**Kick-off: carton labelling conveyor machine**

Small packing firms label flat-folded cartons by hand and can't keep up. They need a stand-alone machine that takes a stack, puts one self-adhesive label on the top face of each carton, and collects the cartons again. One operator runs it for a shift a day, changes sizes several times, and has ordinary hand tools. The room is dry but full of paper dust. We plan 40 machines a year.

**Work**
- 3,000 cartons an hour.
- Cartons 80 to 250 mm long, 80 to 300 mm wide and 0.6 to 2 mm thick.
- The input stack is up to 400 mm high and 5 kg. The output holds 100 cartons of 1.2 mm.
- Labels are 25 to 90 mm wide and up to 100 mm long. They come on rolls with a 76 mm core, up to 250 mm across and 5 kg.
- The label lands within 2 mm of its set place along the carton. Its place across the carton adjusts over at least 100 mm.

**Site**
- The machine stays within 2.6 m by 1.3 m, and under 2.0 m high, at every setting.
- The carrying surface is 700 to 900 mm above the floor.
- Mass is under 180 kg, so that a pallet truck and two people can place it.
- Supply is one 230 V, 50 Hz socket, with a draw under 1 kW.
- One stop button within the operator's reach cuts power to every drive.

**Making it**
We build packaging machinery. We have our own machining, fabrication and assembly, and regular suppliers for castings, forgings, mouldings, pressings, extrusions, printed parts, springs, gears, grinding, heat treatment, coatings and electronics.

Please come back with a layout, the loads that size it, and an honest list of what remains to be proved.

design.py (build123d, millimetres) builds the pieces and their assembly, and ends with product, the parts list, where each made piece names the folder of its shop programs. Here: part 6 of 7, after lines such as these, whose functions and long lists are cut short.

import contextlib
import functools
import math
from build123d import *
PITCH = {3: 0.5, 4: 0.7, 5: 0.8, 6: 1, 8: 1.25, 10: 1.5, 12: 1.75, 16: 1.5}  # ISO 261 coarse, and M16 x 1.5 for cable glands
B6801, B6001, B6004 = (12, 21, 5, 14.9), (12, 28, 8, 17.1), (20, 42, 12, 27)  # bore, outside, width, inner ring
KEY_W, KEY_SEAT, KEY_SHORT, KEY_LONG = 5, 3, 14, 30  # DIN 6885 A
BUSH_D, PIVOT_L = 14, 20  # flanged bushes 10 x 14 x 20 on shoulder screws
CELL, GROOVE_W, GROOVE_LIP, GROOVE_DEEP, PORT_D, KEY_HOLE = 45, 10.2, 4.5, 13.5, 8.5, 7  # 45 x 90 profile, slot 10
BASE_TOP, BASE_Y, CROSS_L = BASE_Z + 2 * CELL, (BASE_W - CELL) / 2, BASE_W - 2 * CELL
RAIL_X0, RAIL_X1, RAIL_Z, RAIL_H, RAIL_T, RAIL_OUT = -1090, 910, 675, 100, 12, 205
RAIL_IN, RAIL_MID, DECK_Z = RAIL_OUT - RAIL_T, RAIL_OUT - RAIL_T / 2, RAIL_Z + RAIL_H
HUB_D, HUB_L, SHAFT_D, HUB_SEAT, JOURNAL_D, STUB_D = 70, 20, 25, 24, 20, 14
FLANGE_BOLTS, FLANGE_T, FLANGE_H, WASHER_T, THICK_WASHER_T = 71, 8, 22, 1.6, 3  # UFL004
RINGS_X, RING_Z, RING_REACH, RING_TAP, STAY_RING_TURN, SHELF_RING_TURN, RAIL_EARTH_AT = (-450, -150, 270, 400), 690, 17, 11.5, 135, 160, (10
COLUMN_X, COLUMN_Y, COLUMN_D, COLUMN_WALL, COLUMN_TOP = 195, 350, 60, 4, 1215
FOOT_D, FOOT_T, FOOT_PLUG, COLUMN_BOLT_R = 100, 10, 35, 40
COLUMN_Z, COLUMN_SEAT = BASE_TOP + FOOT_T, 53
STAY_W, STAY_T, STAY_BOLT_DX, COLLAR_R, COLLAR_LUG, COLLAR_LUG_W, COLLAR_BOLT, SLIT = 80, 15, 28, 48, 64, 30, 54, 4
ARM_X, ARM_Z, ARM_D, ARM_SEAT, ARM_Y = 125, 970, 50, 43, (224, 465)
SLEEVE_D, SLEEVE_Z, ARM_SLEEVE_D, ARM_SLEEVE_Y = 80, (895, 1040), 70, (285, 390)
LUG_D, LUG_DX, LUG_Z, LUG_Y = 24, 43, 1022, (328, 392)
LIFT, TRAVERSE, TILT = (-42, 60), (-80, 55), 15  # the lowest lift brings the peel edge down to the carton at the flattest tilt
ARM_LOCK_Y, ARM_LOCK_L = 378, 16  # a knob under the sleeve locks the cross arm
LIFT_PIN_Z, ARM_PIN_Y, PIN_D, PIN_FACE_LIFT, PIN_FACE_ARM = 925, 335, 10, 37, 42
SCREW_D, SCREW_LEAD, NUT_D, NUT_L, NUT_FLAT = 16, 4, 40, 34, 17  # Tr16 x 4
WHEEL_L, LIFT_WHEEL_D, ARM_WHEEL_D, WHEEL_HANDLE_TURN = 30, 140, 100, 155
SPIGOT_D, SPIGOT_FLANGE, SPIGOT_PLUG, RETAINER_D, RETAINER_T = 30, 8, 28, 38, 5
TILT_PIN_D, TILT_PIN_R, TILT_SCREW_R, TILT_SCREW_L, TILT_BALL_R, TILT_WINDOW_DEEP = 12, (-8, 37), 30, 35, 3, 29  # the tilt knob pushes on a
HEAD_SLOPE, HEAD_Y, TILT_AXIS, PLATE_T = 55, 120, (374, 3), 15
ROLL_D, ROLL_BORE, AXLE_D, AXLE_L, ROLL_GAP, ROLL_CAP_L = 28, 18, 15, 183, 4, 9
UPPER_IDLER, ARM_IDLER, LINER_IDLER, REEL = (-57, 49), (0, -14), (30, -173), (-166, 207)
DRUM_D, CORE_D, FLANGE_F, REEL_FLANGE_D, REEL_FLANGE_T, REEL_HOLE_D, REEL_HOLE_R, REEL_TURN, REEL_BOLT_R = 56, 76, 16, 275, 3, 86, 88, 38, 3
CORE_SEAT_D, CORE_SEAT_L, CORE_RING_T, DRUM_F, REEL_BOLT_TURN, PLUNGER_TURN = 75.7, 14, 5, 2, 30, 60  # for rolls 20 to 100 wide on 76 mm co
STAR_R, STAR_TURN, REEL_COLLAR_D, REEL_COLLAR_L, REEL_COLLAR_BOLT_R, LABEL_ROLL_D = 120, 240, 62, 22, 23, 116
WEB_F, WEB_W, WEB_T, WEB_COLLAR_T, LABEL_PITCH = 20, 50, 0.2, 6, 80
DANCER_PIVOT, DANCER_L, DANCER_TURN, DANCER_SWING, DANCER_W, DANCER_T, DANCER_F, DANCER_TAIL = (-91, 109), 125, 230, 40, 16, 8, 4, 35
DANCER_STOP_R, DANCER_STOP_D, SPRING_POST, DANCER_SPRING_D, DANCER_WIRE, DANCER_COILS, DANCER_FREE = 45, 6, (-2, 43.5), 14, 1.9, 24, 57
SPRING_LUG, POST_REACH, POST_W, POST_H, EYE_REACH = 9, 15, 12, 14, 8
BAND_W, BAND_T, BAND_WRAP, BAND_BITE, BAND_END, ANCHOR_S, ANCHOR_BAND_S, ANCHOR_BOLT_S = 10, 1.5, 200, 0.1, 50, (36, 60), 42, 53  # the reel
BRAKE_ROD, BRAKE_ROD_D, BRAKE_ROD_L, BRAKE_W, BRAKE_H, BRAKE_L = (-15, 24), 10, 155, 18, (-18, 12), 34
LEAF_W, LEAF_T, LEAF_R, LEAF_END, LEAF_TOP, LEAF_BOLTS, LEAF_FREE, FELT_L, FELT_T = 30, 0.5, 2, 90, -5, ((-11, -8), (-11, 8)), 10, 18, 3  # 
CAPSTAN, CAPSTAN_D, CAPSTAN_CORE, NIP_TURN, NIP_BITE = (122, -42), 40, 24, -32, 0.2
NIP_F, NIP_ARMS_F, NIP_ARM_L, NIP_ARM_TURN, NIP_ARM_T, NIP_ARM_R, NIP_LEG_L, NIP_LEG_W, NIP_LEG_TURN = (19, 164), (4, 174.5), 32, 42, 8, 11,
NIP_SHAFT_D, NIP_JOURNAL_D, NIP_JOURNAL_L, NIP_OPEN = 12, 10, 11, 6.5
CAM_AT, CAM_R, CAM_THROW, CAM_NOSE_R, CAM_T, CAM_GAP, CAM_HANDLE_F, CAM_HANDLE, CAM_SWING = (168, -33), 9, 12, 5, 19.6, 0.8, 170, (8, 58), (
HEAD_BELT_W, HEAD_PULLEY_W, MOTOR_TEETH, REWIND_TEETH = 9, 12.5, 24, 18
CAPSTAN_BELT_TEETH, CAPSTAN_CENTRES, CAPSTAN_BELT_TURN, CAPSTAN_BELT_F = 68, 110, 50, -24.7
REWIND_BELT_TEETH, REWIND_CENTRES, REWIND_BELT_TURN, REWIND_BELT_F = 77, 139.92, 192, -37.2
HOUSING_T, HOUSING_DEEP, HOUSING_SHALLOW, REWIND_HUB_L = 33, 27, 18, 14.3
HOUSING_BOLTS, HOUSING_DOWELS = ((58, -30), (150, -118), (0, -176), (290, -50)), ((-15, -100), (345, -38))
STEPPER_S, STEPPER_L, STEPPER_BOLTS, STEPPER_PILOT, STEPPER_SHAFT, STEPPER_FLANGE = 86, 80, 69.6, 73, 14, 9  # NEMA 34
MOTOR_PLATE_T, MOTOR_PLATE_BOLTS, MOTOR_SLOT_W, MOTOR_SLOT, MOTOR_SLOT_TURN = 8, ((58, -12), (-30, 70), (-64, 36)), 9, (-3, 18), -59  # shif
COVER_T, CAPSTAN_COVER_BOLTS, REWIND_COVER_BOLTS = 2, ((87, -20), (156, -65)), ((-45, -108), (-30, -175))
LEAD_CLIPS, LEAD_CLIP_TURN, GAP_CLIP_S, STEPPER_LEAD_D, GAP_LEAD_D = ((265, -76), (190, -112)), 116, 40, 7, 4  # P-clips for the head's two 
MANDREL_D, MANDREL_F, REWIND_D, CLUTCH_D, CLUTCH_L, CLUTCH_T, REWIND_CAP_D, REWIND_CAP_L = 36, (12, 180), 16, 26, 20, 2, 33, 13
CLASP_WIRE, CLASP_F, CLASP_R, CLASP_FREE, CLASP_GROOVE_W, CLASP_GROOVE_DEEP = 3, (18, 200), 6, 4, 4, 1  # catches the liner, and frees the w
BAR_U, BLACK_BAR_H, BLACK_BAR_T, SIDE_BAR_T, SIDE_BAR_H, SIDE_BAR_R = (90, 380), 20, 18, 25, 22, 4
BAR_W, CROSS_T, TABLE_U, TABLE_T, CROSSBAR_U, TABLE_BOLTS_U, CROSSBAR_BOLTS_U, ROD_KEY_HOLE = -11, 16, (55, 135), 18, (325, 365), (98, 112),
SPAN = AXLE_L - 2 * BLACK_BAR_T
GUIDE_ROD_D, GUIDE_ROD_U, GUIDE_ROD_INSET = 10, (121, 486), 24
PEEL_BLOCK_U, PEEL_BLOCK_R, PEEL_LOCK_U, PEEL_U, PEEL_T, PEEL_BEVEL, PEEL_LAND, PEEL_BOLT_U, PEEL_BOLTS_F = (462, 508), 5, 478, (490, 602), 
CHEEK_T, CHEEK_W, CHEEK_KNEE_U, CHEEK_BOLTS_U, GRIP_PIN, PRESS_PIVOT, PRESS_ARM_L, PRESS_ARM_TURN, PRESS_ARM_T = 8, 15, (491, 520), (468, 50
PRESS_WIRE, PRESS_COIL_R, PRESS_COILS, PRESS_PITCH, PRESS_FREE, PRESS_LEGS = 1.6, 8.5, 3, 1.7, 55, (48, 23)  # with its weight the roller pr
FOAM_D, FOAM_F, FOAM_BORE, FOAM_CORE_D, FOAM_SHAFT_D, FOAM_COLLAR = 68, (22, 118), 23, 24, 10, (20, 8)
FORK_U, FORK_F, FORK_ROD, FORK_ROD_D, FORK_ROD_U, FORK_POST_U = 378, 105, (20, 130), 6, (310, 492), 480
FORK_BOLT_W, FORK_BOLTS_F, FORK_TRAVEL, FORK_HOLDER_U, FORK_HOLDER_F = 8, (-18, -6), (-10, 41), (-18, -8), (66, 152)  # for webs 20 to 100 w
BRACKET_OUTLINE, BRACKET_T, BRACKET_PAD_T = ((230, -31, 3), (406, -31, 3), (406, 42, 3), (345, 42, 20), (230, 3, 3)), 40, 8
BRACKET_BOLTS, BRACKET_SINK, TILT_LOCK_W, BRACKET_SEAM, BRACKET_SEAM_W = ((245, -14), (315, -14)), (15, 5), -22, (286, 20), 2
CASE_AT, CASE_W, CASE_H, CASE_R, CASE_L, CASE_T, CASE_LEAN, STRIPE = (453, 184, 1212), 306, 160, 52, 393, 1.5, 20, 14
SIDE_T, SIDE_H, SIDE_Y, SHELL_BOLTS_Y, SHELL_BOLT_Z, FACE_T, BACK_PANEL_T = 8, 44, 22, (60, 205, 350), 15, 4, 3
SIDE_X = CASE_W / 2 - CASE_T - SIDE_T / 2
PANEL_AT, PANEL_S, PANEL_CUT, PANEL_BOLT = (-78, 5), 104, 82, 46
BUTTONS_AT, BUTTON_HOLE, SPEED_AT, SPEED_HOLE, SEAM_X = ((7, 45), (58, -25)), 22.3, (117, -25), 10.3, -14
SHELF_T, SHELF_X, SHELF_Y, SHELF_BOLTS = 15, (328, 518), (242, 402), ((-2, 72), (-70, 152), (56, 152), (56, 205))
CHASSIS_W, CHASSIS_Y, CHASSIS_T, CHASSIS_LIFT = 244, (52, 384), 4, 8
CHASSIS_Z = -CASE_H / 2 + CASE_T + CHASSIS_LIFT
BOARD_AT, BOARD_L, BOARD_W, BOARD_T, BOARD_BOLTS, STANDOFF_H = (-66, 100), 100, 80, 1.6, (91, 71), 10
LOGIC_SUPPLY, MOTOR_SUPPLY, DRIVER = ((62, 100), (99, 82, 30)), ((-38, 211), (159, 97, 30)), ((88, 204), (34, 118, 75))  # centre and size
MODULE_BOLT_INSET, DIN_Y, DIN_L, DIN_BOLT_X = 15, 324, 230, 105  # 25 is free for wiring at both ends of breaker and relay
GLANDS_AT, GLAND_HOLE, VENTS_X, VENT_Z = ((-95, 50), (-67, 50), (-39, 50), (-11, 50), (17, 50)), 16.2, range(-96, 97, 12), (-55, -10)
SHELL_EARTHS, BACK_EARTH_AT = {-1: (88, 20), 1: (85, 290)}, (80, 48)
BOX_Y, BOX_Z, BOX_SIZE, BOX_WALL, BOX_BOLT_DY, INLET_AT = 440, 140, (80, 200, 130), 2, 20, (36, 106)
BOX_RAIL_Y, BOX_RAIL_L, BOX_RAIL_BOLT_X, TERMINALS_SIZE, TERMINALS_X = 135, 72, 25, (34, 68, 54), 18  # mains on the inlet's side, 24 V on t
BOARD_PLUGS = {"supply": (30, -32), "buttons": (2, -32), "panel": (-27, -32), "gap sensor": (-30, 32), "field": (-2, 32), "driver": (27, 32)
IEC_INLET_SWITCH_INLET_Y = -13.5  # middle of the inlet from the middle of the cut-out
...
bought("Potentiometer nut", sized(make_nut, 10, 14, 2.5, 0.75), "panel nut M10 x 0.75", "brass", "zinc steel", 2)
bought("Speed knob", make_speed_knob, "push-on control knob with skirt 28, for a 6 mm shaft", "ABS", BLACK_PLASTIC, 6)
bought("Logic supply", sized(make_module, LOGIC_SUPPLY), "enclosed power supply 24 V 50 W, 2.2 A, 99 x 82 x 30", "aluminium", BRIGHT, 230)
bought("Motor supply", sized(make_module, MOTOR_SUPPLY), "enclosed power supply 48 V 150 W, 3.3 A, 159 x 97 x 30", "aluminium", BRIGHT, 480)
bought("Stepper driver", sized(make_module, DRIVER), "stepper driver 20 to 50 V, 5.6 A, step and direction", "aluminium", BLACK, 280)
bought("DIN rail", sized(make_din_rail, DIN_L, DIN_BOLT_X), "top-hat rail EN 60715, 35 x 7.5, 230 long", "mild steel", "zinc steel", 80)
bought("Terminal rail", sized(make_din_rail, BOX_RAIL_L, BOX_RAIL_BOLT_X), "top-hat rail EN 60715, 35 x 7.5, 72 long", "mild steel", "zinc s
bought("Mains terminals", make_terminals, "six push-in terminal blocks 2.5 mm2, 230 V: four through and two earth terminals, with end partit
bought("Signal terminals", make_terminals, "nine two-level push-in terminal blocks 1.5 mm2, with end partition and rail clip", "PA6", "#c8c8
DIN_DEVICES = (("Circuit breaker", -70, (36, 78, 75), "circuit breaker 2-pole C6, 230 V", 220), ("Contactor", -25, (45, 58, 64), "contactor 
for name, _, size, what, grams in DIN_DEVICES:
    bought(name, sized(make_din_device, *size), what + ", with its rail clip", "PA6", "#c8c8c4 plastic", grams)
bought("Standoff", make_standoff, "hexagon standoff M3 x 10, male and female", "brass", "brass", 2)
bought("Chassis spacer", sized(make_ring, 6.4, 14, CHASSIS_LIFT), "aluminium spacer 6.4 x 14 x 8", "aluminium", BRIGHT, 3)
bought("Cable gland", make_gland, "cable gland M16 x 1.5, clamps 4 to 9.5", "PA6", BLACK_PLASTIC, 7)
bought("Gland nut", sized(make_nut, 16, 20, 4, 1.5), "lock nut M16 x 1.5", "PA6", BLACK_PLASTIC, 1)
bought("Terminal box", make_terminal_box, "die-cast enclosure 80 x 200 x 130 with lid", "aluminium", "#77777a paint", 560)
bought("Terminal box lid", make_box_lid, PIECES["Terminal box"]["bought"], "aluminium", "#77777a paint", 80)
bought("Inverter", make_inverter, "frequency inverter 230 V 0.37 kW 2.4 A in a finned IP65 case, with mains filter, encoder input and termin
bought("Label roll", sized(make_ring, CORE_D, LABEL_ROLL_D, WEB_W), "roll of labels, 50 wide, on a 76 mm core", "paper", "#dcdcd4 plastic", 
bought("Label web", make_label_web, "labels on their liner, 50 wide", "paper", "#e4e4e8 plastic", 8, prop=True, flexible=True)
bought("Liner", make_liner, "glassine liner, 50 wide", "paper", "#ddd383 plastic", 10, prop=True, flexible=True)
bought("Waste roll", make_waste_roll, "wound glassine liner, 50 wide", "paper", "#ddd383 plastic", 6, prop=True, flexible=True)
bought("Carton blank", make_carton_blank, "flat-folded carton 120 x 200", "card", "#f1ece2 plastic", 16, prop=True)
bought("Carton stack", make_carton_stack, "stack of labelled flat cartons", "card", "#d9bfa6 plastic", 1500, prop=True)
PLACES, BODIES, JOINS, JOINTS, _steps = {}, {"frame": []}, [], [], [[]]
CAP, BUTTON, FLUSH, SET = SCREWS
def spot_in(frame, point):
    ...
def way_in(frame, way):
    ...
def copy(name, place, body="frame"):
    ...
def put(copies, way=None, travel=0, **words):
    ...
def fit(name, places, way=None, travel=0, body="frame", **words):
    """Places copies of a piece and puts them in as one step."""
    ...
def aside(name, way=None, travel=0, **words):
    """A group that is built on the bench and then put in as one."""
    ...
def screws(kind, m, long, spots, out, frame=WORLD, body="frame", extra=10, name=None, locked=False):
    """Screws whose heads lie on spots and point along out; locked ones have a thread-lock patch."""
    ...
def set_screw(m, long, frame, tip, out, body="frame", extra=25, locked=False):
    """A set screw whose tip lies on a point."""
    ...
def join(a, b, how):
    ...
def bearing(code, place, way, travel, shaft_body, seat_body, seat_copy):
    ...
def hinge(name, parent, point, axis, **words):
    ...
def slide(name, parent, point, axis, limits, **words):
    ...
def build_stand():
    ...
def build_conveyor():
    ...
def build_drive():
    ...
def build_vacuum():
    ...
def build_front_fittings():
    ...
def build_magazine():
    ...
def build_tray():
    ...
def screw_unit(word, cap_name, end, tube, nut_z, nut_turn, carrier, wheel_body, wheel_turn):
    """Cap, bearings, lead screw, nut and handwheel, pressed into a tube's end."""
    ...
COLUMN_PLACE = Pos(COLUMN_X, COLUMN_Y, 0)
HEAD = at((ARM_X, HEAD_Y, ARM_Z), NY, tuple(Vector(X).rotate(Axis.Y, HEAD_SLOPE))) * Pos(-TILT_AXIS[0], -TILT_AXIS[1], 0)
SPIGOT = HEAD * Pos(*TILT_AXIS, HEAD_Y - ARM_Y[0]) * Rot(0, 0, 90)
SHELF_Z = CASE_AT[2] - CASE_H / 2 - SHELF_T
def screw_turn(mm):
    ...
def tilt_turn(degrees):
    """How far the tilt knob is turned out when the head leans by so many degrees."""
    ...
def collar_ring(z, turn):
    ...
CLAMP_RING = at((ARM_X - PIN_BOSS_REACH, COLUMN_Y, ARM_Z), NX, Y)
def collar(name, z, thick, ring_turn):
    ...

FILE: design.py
def build_column():
    with aside("column", Y, 300):
        foot = fit("Column foot", COLUMN_PLACE * Pos(0, 0, BASE_TOP))
        column = fit("Column", COLUMN_PLACE * at((0, 0, COLUMN_Z), Z, Y), Z, FOOT_PLUG + 20)
        join(foot, column, "press")
        collar("Column stay", RAIL_Z - STAY_T, STAY_T, STAY_RING_TURN)
        clamp = fit("Cross clamp", COLUMN_PLACE * Pos(0, 0, ARM_Z), Z, COLUMN_TOP - SLEEVE_Z[0] + 20, "lift")
        collar("Controller shelf", SHELF_Z, SHELF_T, SHELF_RING_TURN)
        screw_unit("Lift", "Column cap", COLUMN_PLACE * Pos(0, 0, COLUMN_TOP), column, LIFT_PIN_Z - COLUMN_TOP, 90, "frame", "lift wheel", WHEEL_HANDLE_TURN)
        fit("Lift pin", at((COLUMN_X, COLUMN_Y + PIN_FACE_LIFT, LIFT_PIN_Z), Y), Y, 45, "lift")
        fit("Column lever", at((COLUMN_X + LUG_DX, LUG_Y[1], LUG_Z), Y, (1, 0, -1)), Y, LIFT_LEVER + 10, "lift")  # drawn tight; it is slackened to wind the lift
        with aside("cross arm", Y, 260):
            arm = fit("Cross arm", at((ARM_X, ARM_Y[0], ARM_Z), Y, NX), body="cross travel")
            join(fit("Tilt spigot", SPIGOT, NY, 50, "cross travel"), arm, "weld")  # TIG all round, dressed flush
            screw_unit("Cross", "Arm cap", at((ARM_X, ARM_Y[1], ARM_Z), Y, NX), arm, ARM_PIN_Y - ARM_Y[1], 0, "cross travel", "cross wheel", 30)
            fit("Slide block", at((ARM_X - NUT_FLAT, ARM_PIN_Y, ARM_Z), NX), NX, 20, "lift")
        fit("Cross pin", at((ARM_X - PIN_FACE_ARM, ARM_PIN_Y, ARM_Z), NX), NX, 45, "lift")
        fit("Cable ring", CLAMP_RING, NX, 20, "lift")
        lock = fit("Cross knob", at((ARM_X, ARM_LOCK_Y, ARM_Z - ARM_D / 2 - ARM_LOCK_L), NZ), NZ, ARM_LOCK_L + 10, "lift")  # drawn tight; it is slackened to wind the arm
    screws(CAP, 6, 20, ring_of(COLUMN_BOLT_R, 2, 90, COLUMN_Z), Z, COLUMN_PLACE)
    screws(CAP, 6, 30, [(COLUMN_X + way * STAY_BOLT_DX, RAIL_MID, RAIL_Z - STAY_T) for way in BOTH], NZ, extra=120)
    flattest = {"tilt knob": tilt_turn(-TILT)}
    slide("lift", "frame", (COLUMN_X, COLUMN_Y, ARM_Z), Z, LIFT, holds_by=[clamp, column], after=flattest)
    hinge("lift wheel", "frame", (COLUMN_X, COLUMN_Y, COLUMN_TOP), NZ, range=[screw_turn(mm) for mm in LIFT], after=flattest)
    slide("cross travel", "lift", (ARM_X, COLUMN_Y, ARM_Z), Y, TRAVERSE, holds_by=[lock, arm])
    hinge("cross wheel", "cross travel", (ARM_X, ARM_Y[1], ARM_Z), Y, range=[screw_turn(mm) for mm in TRAVERSE])


FRONT, REAR = way_in(HEAD, Z), way_in(HEAD, NZ)

def head_at(uw, f=0, turn=0):
    return HEAD * Pos(*uw, f) * Rot(0, 0, turn)


def sleeve_on_axle(names, ends, place, carrier, body):
    fit(names[0], place, body=carrier)
    sleeve = fit(names[1], place, FRONT, AXLE_L + 10, body)
    bearing("6801", place * Pos(0, 0, ends[0]), REAR, 30, carrier, body, sleeve)
    bearing("6801", place * Pos(0, 0, ends[1] - B6801[2]), FRONT, 30, carrier, body, sleeve)
    hinge(body, carrier, tuple(place.position), FRONT)
    return sleeve


def web_roller(body, uw, f=0, carrier="head", cap="Roller cap", collars=False):
    """A sleeve on two bearings and a fixed axle, built on the bench."""
    place = head_at(uw, f)
    with aside(body, FRONT, 40):
        sleeve = sleeve_on_axle(("Roller axle", "Roller sleeve"), ROLL_F, place, carrier, body)
        for edge in (WEB_F - WEB_COLLAR_T - 0.5, WEB_F + WEB_W + 0.5) if collars else ():
            join(fit("Web collar", head_at(uw, edge), FRONT, AXLE_L, body), sleeve, "press")  # a light grip: a hand pushes it along to suit the web
        fit(cap, place * Pos(0, 0, AXLE_L), FRONT, 20, carrier)
        screws(FLUSH, 6, 20, [(0, 0, AXLE_L + 1 - ROLL_GAP + ROLL_CAP_L)], Z, place, carrier)


def spring_place(post, turn):
    return head_at(post, SPRING_F, turn) * at((POST_REACH + EYE_REACH, 0, 0), X)


def hooked_spring(name, post, turn):
    """Hooks a spring into an eye that is there, and into the eye of a post that is then screwed down."""
    spring = spring_place(post, turn)
    hook_in = [way_in(spring, (0, 0, -7)), way_in(HEAD, (0, 0, AXLE_L + 40))]
    fit(name, spring, body="head", path=hook_in)
    with aside(f"{name.lower()} post", path=hook_in):
        fit("Spring post", head_at(post, 0, turn), body="head")
        fit("Spring eye", spring * Pos(0, 0, -EYE_REACH), way_in(spring, Z), 15, "head")
    screws(CAP, 5, 25, on([post], POST_H), Z, HEAD, "head")


def build_nip():
    pivot = head_at(NIP_PIVOT)
    with aside("nip", FRONT, AXLE_L + 20):
        sleeve_on_axle(("Nip axle", "Nip sleeve"), NIP_F, head_at(NIP), "nip", "nip roller")
        for name, f, out, face in zip(("Nip spring arm", "Nip cam arm"), NIP_ARMS_F, (NZ, Z), (0, NIP_ARM_T)):
            fit(name, pivot * Pos(0, 0, f), way_in(HEAD, out), 20, "nip")
            screws(FLUSH, 6, 20, on([NIP], f + face), out, HEAD, "nip", locked=True)
        fit("Nip shaft", pivot, FRONT, AXLE_L + 30, "nip")
        for f in NIP_ARMS_F:
            set_screw(4, 5, pivot, tuple(Vector(0, 0, f + NIP_ARM_T / 2) + Vector(NIP_SET_WAY) * NIP_SHAFT_D / 2), NIP_SET_WAY, "nip", locked=True)
        eye = head_at(NIP_PIVOT, SPRING_F, NIP_LEG_TURN) * at((NIP_LEG_L, NIP_LEG_W / 2, 0), Y)
        fit("Spring eye", eye, way_in(eye, Z), 15, "nip")
    hooked_spring("Nip spring", NIP_POST, NIP_LEG_TURN - 90)
    hinge("nip", "head", tuple(pivot.position), FRONT, range=(-NIP_OPEN, 0))


def build_nip_cam():
    cam = fit("Nip cam", head_at(CAM_AT, CAM_F, PLUMB), REAR, 30, "nip cam")
    fit("Cam pivot", HEAD * at((*CAM_AT, AXLE_L - PIVOT_L), NZ), REAR, 40, "head")
    hinge("nip cam", "head", spot_in(HEAD, (*CAM_AT, CAM_F + CAM_T / 2)), FRONT, range=CAM_SWING)
    return cam


def build_web_brake():
    rod, brake = head_at(BRAKE_ROD), head_at(BRAKE_ROD, WEB_F + WEB_W / 2)
    with aside("web brake", path=[way_in(HEAD, (0, 1, 0)), way_in(HEAD, (0, 0, 230))]):
        fit("Brake rod", rod, body="head")
        fit("Web brake", brake, FRONT, BRAKE_ROD_L, "head")
        set_screw(5, 5, brake, (0, BRAKE_ROD_D / 2, 0), Y, "head")
        leaf = fit("Brake leaf", brake, way_in(HEAD, X), 20, "head")
        screws(BUTTON, 3, 8, [(BRAKE_W / 2 + LEAF_T, w, f) for w, f in LEAF_BOLTS], X, brake, "head", locked=True)
        join(fit("Web felt", brake * at((LEAF_END - FELT_L / 2, LEAF_LOW, 0), NY, X), way_in(HEAD, NY), 10, "head"), leaf, "glue")
    screws(FLUSH, 5, 25, on([BRAKE_ROD], -PLATE_T), NZ, HEAD, "head")


def pulley(name, place, tip, long, body):
    """A pulley with a set screw whose tip lies so far from the axis."""
    fit(name, place, REAR if body != "stepper" else FRONT, 50, body)
    set_screw(4, long, place, (tip, 0, 0), X, body, 15, locked=True)


def build_frame_of_head():
    plate, back = fit("Head plate", HEAD * Pos(0, 0, -PLATE_T), body="head"), -PLATE_T
    join(fit("Dancer bush", head_at(DANCER_PIVOT), FRONT, 30, "head"), plate, "press")
    for dowel in fit("Dowel 6x26", [head_at(uw, back) for uw in DANCER_STOPS], FRONT, 40, "head"):
        join(dowel, plate, "press")
    for dowel in fit("Dowel 5x16", [head_at(uw, back - 8) for uw in HOUSING_DOWELS], REAR, 20, "head"):
        join(dowel, plate, "press")
    bearing("6001", head_at(CAPSTAN, -B6001[2]), FRONT, 20, "liner drive", "head", plate)
    bearing("6001", head_at(REWIND, -B6001[2]), FRONT, 20, "rewind", "head", plate)
    with aside("capstan", FRONT, 60):
        shaft = fit("Capstan shaft", head_at(CAPSTAN), body="liner drive")
        join(fit("Capstan rubber", head_at(CAPSTAN), FRONT, AXLE_L, "liner drive"), shaft, "glue")
    build_nip()
    fit("Black bar", HEAD, way_in(HEAD, Y), 30, "head")
    with aside("arm", FRONT, 30):
        inside = HEAD * Pos(0, 0, BLACK_BAR_T)
        fit("Web table", inside, body="head")
        fit("Guide rod", [inside * at((GUIDE_ROD_U[0], BAR_W, f), X) for f in RODS_F], way_in(HEAD, X), 30, "head")
        fit("Arm crossbar", inside, way_in(HEAD, X), 180, "head")
        for f, out in zip(RODS_F, (NZ, Z)):
            set_screw(5, 16, inside, (*ROD_LOCK, f + out[2] * GUIDE_ROD_D / 2), out, "head")
    screws(FLUSH, 5, 45, on(BAR_BOLTS, back), NZ, HEAD, "head")
    fit("Black bar", HEAD * Pos(0, 0, AXLE_L - BLACK_BAR_T), FRONT, 40, "head")
    with aside("side bar", FRONT, 30):
        bar = fit("Side bar", HEAD * Pos(0, 0, AXLE_L), body="head")
        bearing("6001", head_at(CAPSTAN, AXLE_L), REAR, 20, "liner drive", "head", bar)
        cam = build_nip_cam()
    screws(FLUSH, 5, 55, on(BAR_BOLTS, AXLE_L + SIDE_BAR_T), Z, HEAD, "head")
    handle = head_at(CAM_AT, CAM_HANDLE_F, PLUMB) * at((CAM_HANDLE[0], 0, 0), X)
    join(fit("Dowel 6x50", handle, way_in(handle, Z), 20, "nip cam"), cam, "press")
    web_roller("upper idler", UPPER_IDLER, collars=True)
    web_roller("arm idler", ARM_IDLER, collars=True)
    web_roller("liner idler", LINER_IDLER)
    web_roller("reel", REEL, cap="Reel cap")
    screws(FLUSH, 6, 30, on([UPPER_IDLER, ARM_IDLER, LINER_IDLER, REEL], back), NZ, HEAD, "head")
    build_web_brake()


BAND_SPRING = head_at(BAND_HOOK, SPRING_F, BAND_LEAVES + 90) * at((0, 0, 0), X)


def build_unwind():
    """As the web pulls the dancer in, its tail slackens the band; as the dancer returns and takes up web, the band brakes the reel."""
    lever_place, reel, band = head_at(DANCER_PIVOT, DANCER_F, DANCER_TURN), head_at(REEL, 0, REEL_TURN), head_at(REEL, 0, BAND_LEAVES + BAND_WRAP)
    with aside("dancer", FRONT, 40):
        fit("Dancer lever", lever_place, body="dancer")
        web_roller("dancer roller", DANCER, DANCER_F + DANCER_T, "dancer")
        screws(FLUSH, 6, 16, on([DANCER], DANCER_F), NZ, HEAD, "dancer", locked=True)
        for side in BOTH:
            eye = head_at(DANCER_HOOK, SPRING_F, SPRING_TURN) * at((side * SPRING_LUG, 0, 0), (side, 0, 0))
            fit("Spring eye", eye, way_in(eye, Z), 15, "dancer")
    fit("Dancer pivot", HEAD * at((*DANCER_PIVOT, DANCER_F - PIVOT_L), NZ), REAR, 40, "dancer")
    hooked_spring("Dancer spring", SPRING_POST, SPRING_TURN)
    fit("Band spring", BAND_SPRING, body="head", path=[way_in(BAND_SPRING, (0, 0, 7)), way_in(HEAD, (0, 0, AXLE_L + 40))])
    fit("Band anchor", band * Pos(BAND_R, 0, 0), FRONT, 30, "head")
    screws(FLUSH, 5, 25, on([ANCHOR_BOLT], -PLATE_T), NZ, HEAD, "head", locked=True)
    fit("Brake band", band * Pos(0, 0, SPRING_F), body="head", in_place="wound")
    fit("Washer M4", band * at((BAND_R + BAND_T, ANCHOR_BAND_S, SPRING_F), X), way_in(band, X), 15, "head")
    screws(BUTTON, 4, 12, [(BAND_R + BAND_T + 0.8, ANCHOR_BAND_S, SPRING_F)], X, band, "head", locked=True)
    with aside("reel hub", FRONT, AXLE_L + 20):
        fit("Reel hub", reel, body="reel")
        fit("Reel flange", reel * Pos(0, 0, FLANGE_F), REAR, 30, "reel")
        screws(BUTTON, 4, 10, ring_of(REEL_BOLT_R, 3, REEL_BOLT_TURN, FLANGE_F), NZ, reel, "reel", locked=True)
        for k in range(3):
            plunger = reel * Rot(0, 0, PLUNGER_TURN + 120 * k) * at((CORE_D / 2 - PLUNGER_OUT, 0, middle(CORE_F)), X)
            put([copy(name, plunger, "reel") for name in ("Core plunger", "Plunger ball")], way_in(plunger, Z), 30)
    set_screw(6, 20, reel, (ROLL_D / 2, 0, middle(CORE_F)), X, "reel", locked=True)
    fit("Label roll", head_at(REEL, WEB_F), FRONT, AXLE_L, "reel")
    star = head_at(REEL, STAR_F, STAR_TURN)
    with aside("reel collar", FRONT, AXLE_L):
        fit("Reel collar", star * Pos(0, 0, REEL_FLANGE_T), body="reel")
        fit("Outer flange", star, REAR, 20, "reel")
        fit("Core ring", star * Pos(0, 0, -CORE_RING_T), REAR, 20, "reel")
        screws(FLUSH, 3, 16, ring_of(REEL_COLLAR_BOLT_R, 3, 60, -CORE_RING_T), NZ, star, "reel", locked=True)
    set_screw(6, 16, star, (ROLL_D / 2, 0, REEL_FLANGE_T + REEL_COLLAR_L / 2), X, "reel")  # undone to change the roll, and the collar set to its width
    hinge("dancer", "head", tuple(lever_place.position), FRONT, range=(0, DANCER_SWING))


HOUSING_F = -PLATE_T - HOUSING_T
STEPPER_CLIPS = [head_at(uw, HOUSING_F, LEAD_CLIP_TURN) * at((0, 0, 0), NZ) for uw in LEAD_CLIPS]
SENSOR_CLIP = HEAD * at((*GAP_CLIP, -PLATE_T / 2), PLATE_EDGE_OUT, (*polar((0, 0), 1, PLATE_EDGE_TURN), 0))


def p_clip(place, d):
    out, seat_at = way_in(place, Z), (clip_reach(d), 0, 2 * P_CLIP_T)
    fit(f"P-clip {d}", place, out, 20, "head")
    fit("Washer M4", place * Pos(*seat_at), out, 15, "head")
    screws(BUTTON, 4, 10, [(0, 0, 0.8)], Z, place * Pos(*seat_at), "head", locked=True)


def build_liner_drive():
    """Covers, motor and belts come off with the head on its bracket."""
    rewind = head_at(REWIND)
    pulley("Capstan pulley", head_at(CAPSTAN, CAPSTAN_BELT_F, far_groove(MOTOR_TEETH, MOTOR_TEETH, CAPSTAN_CENTRES, CAPSTAN_BELT_TURN)), B6001[0] / 2, 8, "liner drive")
    with aside("belt housing", REAR, 50):
        housing = fit("Belt housing", HEAD * Pos(0, 0, HOUSING_F), body="head")
        bearing("6001", head_at(REWIND, REWIND_SEAT_F), REAR, 40, "rewind", "head", housing)
    screws(CAP, 6, 45, on(HOUSING_BOLTS, HOUSING_F), NZ, HEAD, "head")
    fit("Rewind shaft", rewind, FRONT, 60, "rewind")
    pulley("Rewind pulley", head_at(REWIND, REWIND_BELT_F, rewind_screw_turn()), B6001[0] / 2, 4, "rewind")
    fit("Capstan belt", head_at(STEPPER, CAPSTAN_BELT_F, CAPSTAN_BELT_TURN), body="head", in_place="wound")
    fit("Rewind belt", head_at(STEPPER, REWIND_BELT_F, REWIND_BELT_TURN), body="head", in_place="wound")  # both are endless, and slipped over the pulleys' ends
    motor = head_at(STEPPER, HOUSING_F - MOTOR_PLATE_T)
    with aside("stepper", REAR, 50):  # offered up at the slack end of its slots, where each belt has 9 to spare and lies in view
        put([copy("Stepper", motor, "head"), copy("Stepper shaft", motor, "stepper")])
        fit("Motor plate", motor, FRONT, 50, "head")
        screws(CAP, 6, 16, on(STEPPER_SPOTS, -STEPPER_FLANGE), NZ, motor, "head", STEPPER_L, locked=True)
        pulley("Motor pulley", head_at(STEPPER, (CAPSTAN_BELT_F + REWIND_BELT_F) / 2), STUB_D / 2 - KEY_SEAT, 8, "stepper")
    fit("Thick washer M6", [motor * at((*spot, 0), NZ) for spot in MOTOR_PLATE_BOLTS], REAR, STEPPER_L + 10, "head")
    screws(CAP, 6, 20, on(MOTOR_PLATE_BOLTS, -THICK_WASHER_T), NZ, motor, "head", STEPPER_L, locked=True)
    for name, bolts in (("Capstan cover", CAPSTAN_COVER_BOLTS), ("Rewind cover", REWIND_COVER_BOLTS)):
        fit(name, HEAD * Pos(0, 0, HOUSING_F - COVER_T), REAR, MOTOR_PLATE_T + STEPPER_L + 10, "head")
        screws(BUTTON, 4, 10, on(bolts, HOUSING_F - COVER_T), NZ, HEAD, "head", locked=True)
    for place in STEPPER_CLIPS:
        p_clip(place, STEPPER_LEAD_D)
    p_clip(SENSOR_CLIP, GAP_LEAD_D)
    collar_f = MANDREL_F[0] - CLUTCH_T - 8
    fit("Shaft collar 16", rewind * Pos(0, 0, collar_f), FRONT, AXLE_L + 10, "rewind")  # set 2 mm either way, it gives 0.3 to 0.5 N m of slip
    set_screw(4, 5, rewind, (REWIND_D / 2, 0, collar_f + 4), X, "rewind", 12, locked=True)
    with aside("mandrel", FRONT, AXLE_L + 10):
        mandrel = fit("Rewind mandrel", rewind, body="mandrel")
        for bush_f, cork_f, way in zip(REWIND_BUSHES_F, (MANDREL_F[0] - CLUTCH_T, CLUTCH_F), (REAR, FRONT)):
            join(fit("Rewind bush", rewind * Pos(0, 0, bush_f), way, 50, "mandrel"), mandrel, "press")
            join(fit("Clutch washer", rewind * Pos(0, 0, cork_f), way, 50, "mandrel"), mandrel, "glue")  # so that the cork slips on steel
    for name, f in (("Clutch plate", CLUTCH_F + CLUTCH_T), ("Clutch spring", CLUTCH_F + 2 * CLUTCH_T), ("Rewind cap", REWIND_END)):
        fit(name, rewind * Pos(0, 0, f), FRONT, AXLE_L + 10, "rewind")
    screws(FLUSH, 6, 25, [(0, 0, REWIND_END + REWIND_CAP_L)], Z, rewind, "rewind", locked=True)
    join(fit("Rewind clasp", rewind, FRONT, length(CLASP_F) + 10, "mandrel"), mandrel, "clamp")
    hinge("mandrel", "rewind", tuple(rewind.position), FRONT, holds_by=["Clutch washer-2", "Clutch plate-1"])
    for body, uw in (("liner drive", CAPSTAN), ("rewind", REWIND), ("stepper", STEPPER)):
        hinge(body, "head", spot_in(HEAD, (*uw, 0)), FRONT)


def build_peel_head():
    inside, up = HEAD * Pos(0, 0, BLACK_BAR_T), way_in(HEAD, Y)
    with aside("peel head", way_in(HEAD, X), 40):
        fit("Peel block", inside, body="head")
        fit("Peel plate", inside * at((0, -PEEL_T, 1), Y, X), up, 20, "head")
        screws(FLUSH, 3, 10, [(PEEL_BOLT_U, 0, f) for f in PEEL_BOLTS_F], Y, inside, "head")
        fit("Fork post", HEAD * Pos(FORK_POST_U, 0, FORK_ROD[1]), up, 20, "head")
        screws(FLUSH, 4, 25, [(FORK_POST_U, PEEL_BLOCK_W[0], FORK_ROD[1])], NY, HEAD, "head")
        cheek = fit("Peel cheek", inside * Pos(0, 0, SPAN), FRONT, 20, "head")
        screws(BUTTON, 5, 20, [(u, BAR_W, CHEEK_F) for u in CHEEK_BOLTS_U], Z, HEAD, "head", locked=True)
        join(fit("Dowel 10x30", head_at(GRIP_PIN, CHEEK_F - CHEEK_T), FRONT, 20, "head"), cheek, "press")
    set_screw(5, 16, inside, (PEEL_LOCK_U, BAR_W, RODS_F[1] + GUIDE_ROD_D / 2), Z, "head")
    fit("Peel knob", inside * at((PEEL_LOCK_U, BAR_W, RODS_F[0] - GUIDE_ROD_D / 2 - GUIDE_ROD_INSET - 1), NZ), REAR, 40, "head")  # the rods slide in the crossbar to set the peel edge
    with aside("gap sensor", up, 60):
        holder, fork = fit("Fork holder", HEAD * Pos(FORK_U, 0, 0), body="head"), HEAD * Pos(FORK_U, 0, FORK_F)
        sensor = fit("Label gap sensor", fork, way_in(HEAD, X), 20, "gap sensor")
        screws(CAP, 4, 16, [(FORK_HOLDER_U[0], FORK_BOLT_W, f) for f in FORK_BOLTS_F], NX, fork, "gap sensor")
    slide("gap sensor", "head", tuple(fork.position), FRONT, FORK_TRAVEL, holds_by=[sensor, holder])
    fit("Fork rod", HEAD * at((FORK_ROD_U[0], *FORK_ROD), X), way_in(HEAD, NX), length(FORK_ROD_U), "head")  # the holder is set along it to suit the label
    top = FORK_ROD[0] + FORK_ROD_D / 2
    fit("Fork knob", HEAD * at((FORK_POST_U, top + 8, FORK_ROD[1]), Y), up, 20, "head")
    set_screw(4, 5, HEAD, (FORK_U + middle(FORK_HOLDER_U), top, FORK_ROD[1]), Y, "head")


PRESS_SPRING = head_at(PRESS_PIVOT, PRESS_ARM_F + PRESS_ARM_T + 0.3 + PRESS_WIRE / 2)


def build_pressure_roller():
    axis, body = head_at(FOAM_AXIS), "pressure arm"
    with aside(body, FRONT, AXLE_L + 20):
        arm = fit("Pressure arm", head_at(PRESS_PIVOT, PRESS_ARM_F, PRESS_ARM_TURN), body=body)
        join(fit("Dowel 6x26", head_at(PRESS_PIN, CHEEK_F - CHEEK_T + 1), FRONT, 30, body), arm, "press")
        fit("Pressure spring", PRESS_SPRING, FRONT, 20, body)
        join(fit("Pressure bush", head_at(PRESS_PIVOT, CHEEK_F + PIVOT_L - DANCER_F - 0.1), FRONT, 30, body), arm, "press")
        fit("Pressure shaft", axis * at((0, 0, PRESS_ARM_F), NZ), REAR, 20, body)
        screws(FLUSH, 5, 20, [(0, 0, PRESS_ARM_F + PRESS_ARM_T)], Z, axis, body, locked=True)
        for f in (FOAM_CORE_F[1] + 0.2, FOAM_CORE_F[0] - 0.2 - FOAM_COLLAR[1]):
            if f < FOAM_CORE_F[0]:
                with aside("foam roller", REAR, 130):
                    core = fit("Pressure core", axis, body="pressure roller")
                    join(fit("Pressure foam", axis, REAR, 110, "pressure roller"), core, "press")
            fit("Shaft collar 10", axis * Pos(0, 0, f), REAR, 130, body)
            set_screw(4, 5, axis, (FOAM_SHAFT_D / 2, 0, f + FOAM_COLLAR[1] / 2), X, body)
    fit("Pressure pivot", head_at(PRESS_PIVOT, CHEEK_F + PIVOT_L), FRONT, 40, "head")
    hinge(body, "head", spot_in(HEAD, (*PRESS_PIVOT, PRESS_ARM_F + PRESS_ARM_T / 2)), FRONT, range=PRESS_RANGE)
    hinge("pressure roller", body, spot_in(HEAD, (*FOAM_AXIS, middle(FOAM_F))), FRONT)


def build_head():
    rear = HOUSING_F - BRACKET_PAD_T - BRACKET_T
    fit("Head bracket", HEAD * Pos(0, 0, rear), FRONT, 60, "head")
    fit("Tilt retainer", head_at(TILT_AXIS, rear + BRACKET_T + 0.2), FRONT, 20, "cross travel")
    screws(FLUSH, 6, 16, on([TILT_AXIS], rear + BRACKET_T + 0.2 + RETAINER_T), Z, HEAD, "cross travel", locked=True)
    join(fit("Tilt pin", SPIGOT * at((TILT_PIN_R[0], 0, SPIGOT_FLANGE + BRACKET_T / 2), X), way_in(HEAD, Y), 50, "cross travel"), "Tilt spigot-1", "glue")  # retaining compound
    knob = HEAD * at((TILT_AXIS[0] + TILT_PIN_D / 2 + TILT_SCREW_L, TILT_AXIS[1] + TILT_SCREW_R, rear + BRACKET_T / 2), X)
    fit("Tilt knob", knob, way_in(HEAD, X), TILT_SCREW_L + 10, "tilt knob")
    screws(CAP, 8, 50, [(BRACKET_OUTLINE[1][0], TILT_LOCK_W, rear + BRACKET_T / 2)], X, HEAD, "head")  # drawn tight; it is slackened to tilt the head
    fit("Bracket pad", HEAD * Pos(0, 0, HOUSING_F - BRACKET_PAD_T), FRONT, 20, "head")
    with aside("label head", path=[(0, -12, 0), (0, 0, 500)]):
        build_frame_of_head()
        build_unwind()
        build_liner_drive()
        build_peel_head()
        build_pressure_roller()
    screws(CAP, 8, 90, on(BRACKET_BOLTS, rear + BRACKET_SINK[1]), NZ, HEAD, "head")  # through the housing, into the head plate
    fit("Label web", HEAD * Pos(0, 0, WEB_F), body="head", in_place="threaded")
    fit("Liner", HEAD * Pos(0, 0, WEB_F), body="head", in_place="threaded")
    fit("Waste roll", head_at(REWIND, WEB_F), body="mandrel", in_place="wound")
    raised = {"lift wheel": screw_turn(LIFT[1])}
    hinge("head", "cross travel", spot_in(HEAD, (*TILT_AXIS, rear + BRACKET_T / 2)), Y, range=(-TILT, TILT), after=raised)
    turns = (tilt_turn(TILT), tilt_turn(-TILT))  # turned out further, the knob leaves the head on its stop
    JOINTS.append({"name": "tilt knob", "type": "screw", "on": "head", "moves": "tilt knob", "at": tuple(knob.position), "axis": way_in(HEAD, X), "pitch": PITCH[8], "range": turns, "after": raised})


def glands(spots, out, wall, frame):
    fit("Cable gland", [frame * at(spot, out) for spot in spots], way_in(frame, out), 20)
    inward = tuple(-c for c in out)
    fit("Gland nut", [frame * at(tuple(Vector(spot) + Vector(inward) * wall), inward) for spot in spots], way_in(frame, inward), 15)


CASE = Pos(*CASE_AT)
CHASSIS = CASE * Pos(0, 0, CHASSIS_Z + CHASSIS_T)
PANEL = CASE * Location(FACE)
TERMINAL_BOX = at((COLUMN_X - CELL / 2, BOX_Y, BOX_Z), NX, NY)
INLET_PLACE = TERMINAL_BOX * at((-BOX_SIZE[0] / 2, *INLET_AT), NX, Z)
CHASSIS_EARTH = CHASSIS * Pos(*EARTH_AT) * Rot(0, 0, 180)
RAIL_EARTH = at((RAIL_EARTH_AT[0], RAIL_OUT, RAIL_EARTH_AT[1]), Y)
SHELL_STUDS = {way: CASE * at((*spot, way * (CASE_H / 2 - CASE_T)), (0, 0, -way), (0, -way, 0)) for way, spot in SHELL_EARTHS.items()}
BOND_EARTH = TERMINAL_BOX * at((*BOX_BOND, 0), NZ, Y)
INLET_EARTH = TERMINAL_BOX * Pos(*BOX_EARTH, BOX_FLOOR) * Rot(0, 0, 90)
CASE_BACK = CASE * at((0, SIDE_END + BACK_PANEL_T, 0), NY, X)
BACK_EARTH = CASE_BACK * Pos(*BACK_EARTH_AT, BACK_PANEL_T) * Rot(0, 0, -90)


def earth_lug(place):
    """A ring lug on a toothed washer that bites through the coat."""
    fit("Earth lock washer", place, way_in(place, Z), 15)
    fit("Earth lug", place * Pos(0, 0, LOCK_T), way_in(place, Z), 15)


def earth_stud(place):
    earth_lug(place)
    screws(BUTTON, 4, 6, [(0, 0, LOCK_T + LUG_T)], Z, place, name="Earth stud screw")


def clinched_earth(place, wall, host):
    join(fit("Earth stud", place * Pos(0, 0, -wall), way_in(place, NZ), 15), host, "press")
    earth_lug(place)
    fit("Earth nut", place * Pos(0, 0, LOCK_T + LUG_T), way_in(place, Z), 15)


def earthed_shell(name, way, *way_and_travel):
    with aside(name.lower(), *way_and_travel):
        clinched_earth(SHELL_STUDS[way], CASE_T, fit(name, CASE))

def build_controller():
    earthed_shell("Bottom shell", -1, X, 200)
    fit("Chassis spacer", [CASE * Pos(x, y, CHASSIS_Z - CHASSIS_LIFT) for x, y in SHELF_BOLTS], Z, 90)
    with aside("chassis", Z, 120):
        fit("Chassis", CHASSIS * Pos(0, 0, -CHASSIS_T))
        for name, module in (("Logic supply", LOGIC_SUPPLY), ("Motor supply", MOTOR_SUPPLY), ("Stepper driver", DRIVER)):
            fit(name, CHASSIS * Pos(*module[0], 0), Z, 20)
        screws(BUTTON, 3, 8, on(MODULE_SPOTS, -CHASSIS_T), NZ, CHASSIS)
        with aside("rail devices", Z, 20):
            rail = fit("DIN rail", CHASSIS * Pos(0, DIN_Y, 0))
            for name, x, *_ in DIN_DEVICES:
                join(fit(name, CHASSIS * Pos(x, DIN_Y, 0), X, DIN_L), rail, "clamp")  # each snaps on by its own clip
        screws(BUTTON, 4, 6, [(side * DIN_BOLT_X, DIN_Y, 1) for side in BOTH], Z, CHASSIS)
        earth_stud(CHASSIS_EARTH)
        board = CHASSIS * Pos(*BOARD_AT, 0)
        fit("Standoff", [board * Pos(x, y, 0) for x, y in BOARD_SPOTS], Z, 15)
        fit("Logic board", board * Pos(0, 0, STANDOFF_H), Z, 20)
        screws(BUTTON, 3, 6, on(BOARD_SPOTS, STANDOFF_H + BOARD_T), Z, board)
    screws(CAP, 6, 25, on(SHELF_BOLTS, 0), Z, CHASSIS)
    fit("Case bar", [CASE * Pos(side * SIDE_X, 0, 0) for side in BOTH], Z, 60)
    for side in BOTH:
        screws(BUTTON, 4, 8, [(side * CASE_W / 2, y, -SHELL_BOLT_Z) for y in SHELL_BOLTS_Y], (side, 0, 0), CASE)
    out, inward = way_in(PANEL, Z), way_in(PANEL, NZ)
    with aside("face", NY, 100):
        fit("Case face", CASE)
        put([copy(name, PANEL * Pos(*PANEL_AT, 0)) for name in ("Touch panel", "Touch screen")], out, 50)
        join("Touch screen-1", "Touch panel-1", "glue")
        screws(BUTTON, 3, 8, on(PANEL_SPOTS, -FACE_T), NZ, PANEL, extra=35)
        for xv in BUTTONS_AT:
            put([copy(name, PANEL * Pos(*xv, 0)) for name in ("Double button", "Start key")], out, 60)
            fit("Button nut", PANEL * at((*xv, -FACE_T), NZ), inward, 55)
        speed = PANEL * Pos(*SPEED_AT, 0)
        pot = fit("Potentiometer", speed, inward, 35)
        fit("Potentiometer nut", speed, out, 30)
        join(fit("Speed knob", speed, out, 30), pot, "press")
    screws(CAP, 4, 25, [(side * SIDE_X, FACE_SCREW_Y, 0) for side in BOTH], NY, CASE)
    with aside("back", Y, 40):
        clinched_earth(BACK_EARTH, BACK_PANEL_T, fit("Case back", CASE_BACK))
        glands(on(GLANDS_AT, 0), NZ, BACK_PANEL_T, CASE_BACK)
    screws(CAP, 4, 12, [(side * SIDE_X, SIDE_END + BACK_PANEL_T, way * SHELL_BOLT_Z) for side in BOTH for way in BOTH], Y, CASE)
    earthed_shell("Top shell", 1, Z, 100)
    for side in BOTH:
        screws(BUTTON, 4, 8, [(side * CASE_W / 2, y, SHELL_BOLT_Z) for y in SHELL_BOLTS_Y], (side, 0, 0), CASE)


def build_terminal_box():
    with aside("terminal box", NX, 40):
        box = fit("Terminal box", TERMINAL_BOX)
        glands([(x, 0, z) for x, z in BOX_GLANDS], NY, BOX_WALL, TERMINAL_BOX)
        earth_stud(INLET_EARTH)
        earth_stud(BOND_EARTH)
        rail = fit("Terminal rail", TERMINAL_BOX * Pos(0, BOX_RAIL_Y, BOX_FLOOR), NX, BOX_SIZE[2] + 10)
        screws(BUTTON, 4, 6, on(BOX_RAIL_SPOTS, BOX_FLOOR + 1), Z, TERMINAL_BOX, extra=BOX_SIZE[2])
        for name, side in zip(("Mains terminals", "Signal terminals"), BOTH):
            join(fit(name, TERMINAL_BOX * Pos(side * TERMINALS_X, BOX_RAIL_Y, BOX_FLOOR), NX, BOX_SIZE[2] + 10), rail, "clamp")  # each snaps on by its own clip
    screws(BUTTON, 6, 16, [(side * BOX_BOLT_DY, BOX_BOLT_Z, BOX_FLOOR) for side in BOTH], Z, TERMINAL_BOX, extra=BOX_SIZE[2])
    inlet = [copy(name, INLET_PLACE) for name in ("Mains inlet", "Mains switch")]
    put(inlet, Y, 45)
    join(inlet[0], box, "snap")
    fit("Terminal box lid", TERMINAL_BOX, NX, 20)  # held by the enclosure's own four screws


def placed(name):
    part = SHAPES[name]()
    if "material" in PIECES[name] and "bought" in PIECES[name] and threads_of(part):
        PIECES[name]["threads"] = threads_of(part)
    return [place * part for place in PLACES[name]]


def build_all():
    for build in (build_stand, build_conveyor, build_drive, build_vacuum, build_front_fittings, build_magazine, build_tray, build_column, build_head, build_controller, build_terminal_box):
        build()


# ================================================================ cables
CABLES = []
RISER_Y, RISERS_X, BEHIND_CASE_Y, EARTH_WIRE = 368, range(135, 56, -13), CASE_AT[1] + CASE_L + 85, "#8fb82a plastic"


def cable(d, corners, finish="black rubber"):
    """A cable along corners, (x, y, z) on the frame or (body, point), bent to a little over three diameters."""
    bodies, points = zip(*[(corner[0], Vector(corner[1])) if len(corner) == 2 else ("frame", Vector(corner)) for corner in corners])
    ways = [(b - a).normalized() for a, b in zip(points, points[1:])]
    through = [(bodies[0], points[0], ways[0])]
    for body, point, before, after in zip(bodies[1:], points[1:], ways, ways[1:]):
        tangent = 3.3 * d * math.tan(math.radians(before.get_angle(after)) / 2)
        through += [(body, point - before * tangent, before), (body, point + after * tangent, after)]
    through.append((bodies[-1], points[-1], ways[-1]))
    CABLES.append({"d": d, "finish": finish, "through": [[body, [round(c, 2) for c in point], [round(c, 4) for c in way]] for body, point, way in through]})


TERMINALS_LOW, TERMINALS_FRONT = BOX_RAIL_Y - TERMINALS_SIZE[1] / 2, BOX_FLOOR + TERMINALS_SIZE[2]


def in_box(*points):
    return [spot_in(TERMINAL_BOX, point) for point in points]


def from_box(lane, high):
    """From the terminals, through a gland, and up beside the column. Even lanes to 4 carry mains."""
    across, deep = BOX_GLANDS[lane]
    start = [(across, TERMINALS_LOW, deep)] if deep < TERMINALS_FRONT else [(across, TERMINALS_LOW + deep - 65, z) for z in (TERMINALS_FRONT, deep)]
    x, y, _ = spot_in(TERMINAL_BOX, start[-1])
    low = BOX_Z - (55 if across > 0 else 75)
    return in_box(*start) + [(x, y, low), (RISERS_X[lane], RISER_Y, low), (RISERS_X[lane], RISER_Y, high)]


def wire_inlet():
    """Live and neutral pass from the inlet through both poles of its switch to the terminals; earth goes to the terminals and on to the box."""
    tab = lambda y, dz, x=IEC_INLET_SWITCH_BEHIND + IEC_INLET_SWITCH_TAB_L - BOX_SIZE[0] / 2: (x, INLET_AT[0] + y, INLET_AT[1] + dz)
    pins, poles = IEC_INLET_SWITCH_INLET_Y - 2, span(7, IEC_INLET_SWITCH_SWITCH_Y)
    for side, colour in zip(BOTH, ("brown plastic", "blue plastic")):
        cable(2.5, in_box(tab(pins, 7 * side), tab(pins, 7 * side, 1), tab(poles[0], 4 * side, 1), tab(poles[0], 4 * side)), colour)
        x, y, z = 6 * side - TERMINALS_X, BOX_RAIL_Y + 20, INLET_AT[1] + 4 * side
        cable(2.5, in_box(tab(poles[1], 4 * side), tab(poles[1], 4 * side, 1), tab(poles[1] + 20, 4 * side, 1), (x, y, z), (x, y, TERMINALS_FRONT)), colour)
    earth, x = IEC_INLET_SWITCH_INLET_Y + 2, BOX_EARTH[0]
    cable(2.5, in_box(tab(earth, 0), tab(earth, 0, 7), tab(earth + 55, 0, 7), (x, BOX_RAIL_Y, INLET_AT[1]), (x, BOX_RAIL_Y, TERMINALS_FRONT)), EARTH_WIRE)
    lug, low = BOX_EARTH[1] + LUG_REACH, BOX_FLOOR + LOCK_T + 2
    cable(2.5, in_box((x, lug, low), (x, lug + 10, low), (x, TERMINALS_LOW - 10, 20), (x, TERMINALS_LOW, 20)), EARTH_WIRE)


def in_case(*points):
    return [spot_in(CHASSIS, point) for point in points]


def into_case(lane, rise, terminal):
    """Up to the controller's level, round its left side, through a gland and down to a terminal."""
    x, z = CASE_AT[0] + GLANDS_AT[lane][0], CASE_AT[2] + GLANDS_AT[lane][1]
    level, (tx, ty, _) = CASE_AT[2] - 50 + 10 * lane, spot_in(CHASSIS, terminal[0])
    return [(*rise, level), (CASE_AT[0] - CASE_W / 2 - 30, BEHIND_CASE_Y, level), (x, BEHIND_CASE_Y, z), (x, CASE_AT[1] + DIN_Y + 10 - 12 * (lane % 4), z), (tx, ty, z), *in_case(*terminal)]


def to_head(lane, terminal):
    """From a terminal in the controller, through the shelf's ring and a service loop behind the column, to the cross clamp's ring."""
    eye = (0, 0, RING_REACH + (4 if lane == 2 else -4.5))
    upper, (x, _, z) = spot_in(collar_ring(SHELF_Z, SHELF_RING_TURN), eye)[:2], spot_in(CLAMP_RING, eye)
    under, low = SHELF_Z - 20, 800 - 9 * (lane - 2)
    loop = [(*upper, under), (x - 14, 470, under), (x - 14, 470, low), (x, 410, low), ("lift", (x, 410, z)), ("lift", (x, ARM_SLEEVE_Y[0], z))]
    return into_case(lane, upper, terminal)[::-1] + loop


def through_clip(place, d, *ys):
    return [("head", spot_in(place, (0, y, d / 2 + P_CLIP_T))) for y in ys]


def on_head(*points, body="head"):
    return [(body, spot_in(HEAD, point)) for point in points]


def plug(name, dx=0):
    return [(BOARD_AT[0] + BOARD_PLUGS[name][0] + dx, BOARD_AT[1] + BOARD_PLUGS[name][1], STANDOFF_H + BOARD_T + 2)]


def ledge(module, dx):
    (x, y), (_, wide, high) = module
    return [(x + dx, y - wide / 2 + 7, high - 14)]


def device(index, dx, side):
    """A terminal in the front (-1) or rear (1) end of a device on the rail, and the corner where its lead turns up."""
    _, x, (_, long, high), *_ = DIN_DEVICES[index]
    return [(x + dx, DIN_Y + side * (long / 2 + out), 0.4 * high) for out in (0, 16)]


def terminal(number, side=-1):
    _, x, (wide, _, high), *_ = DIN_DEVICES[-1]
    return [(x - wide / 2 + 5 * number - 2.5, DIN_Y + side * 16, high)]


def above(end, high):
    """The way out of a terminal, and up to a height over the chassis."""
    return in_case(*end, (*end[-1][:2], high))
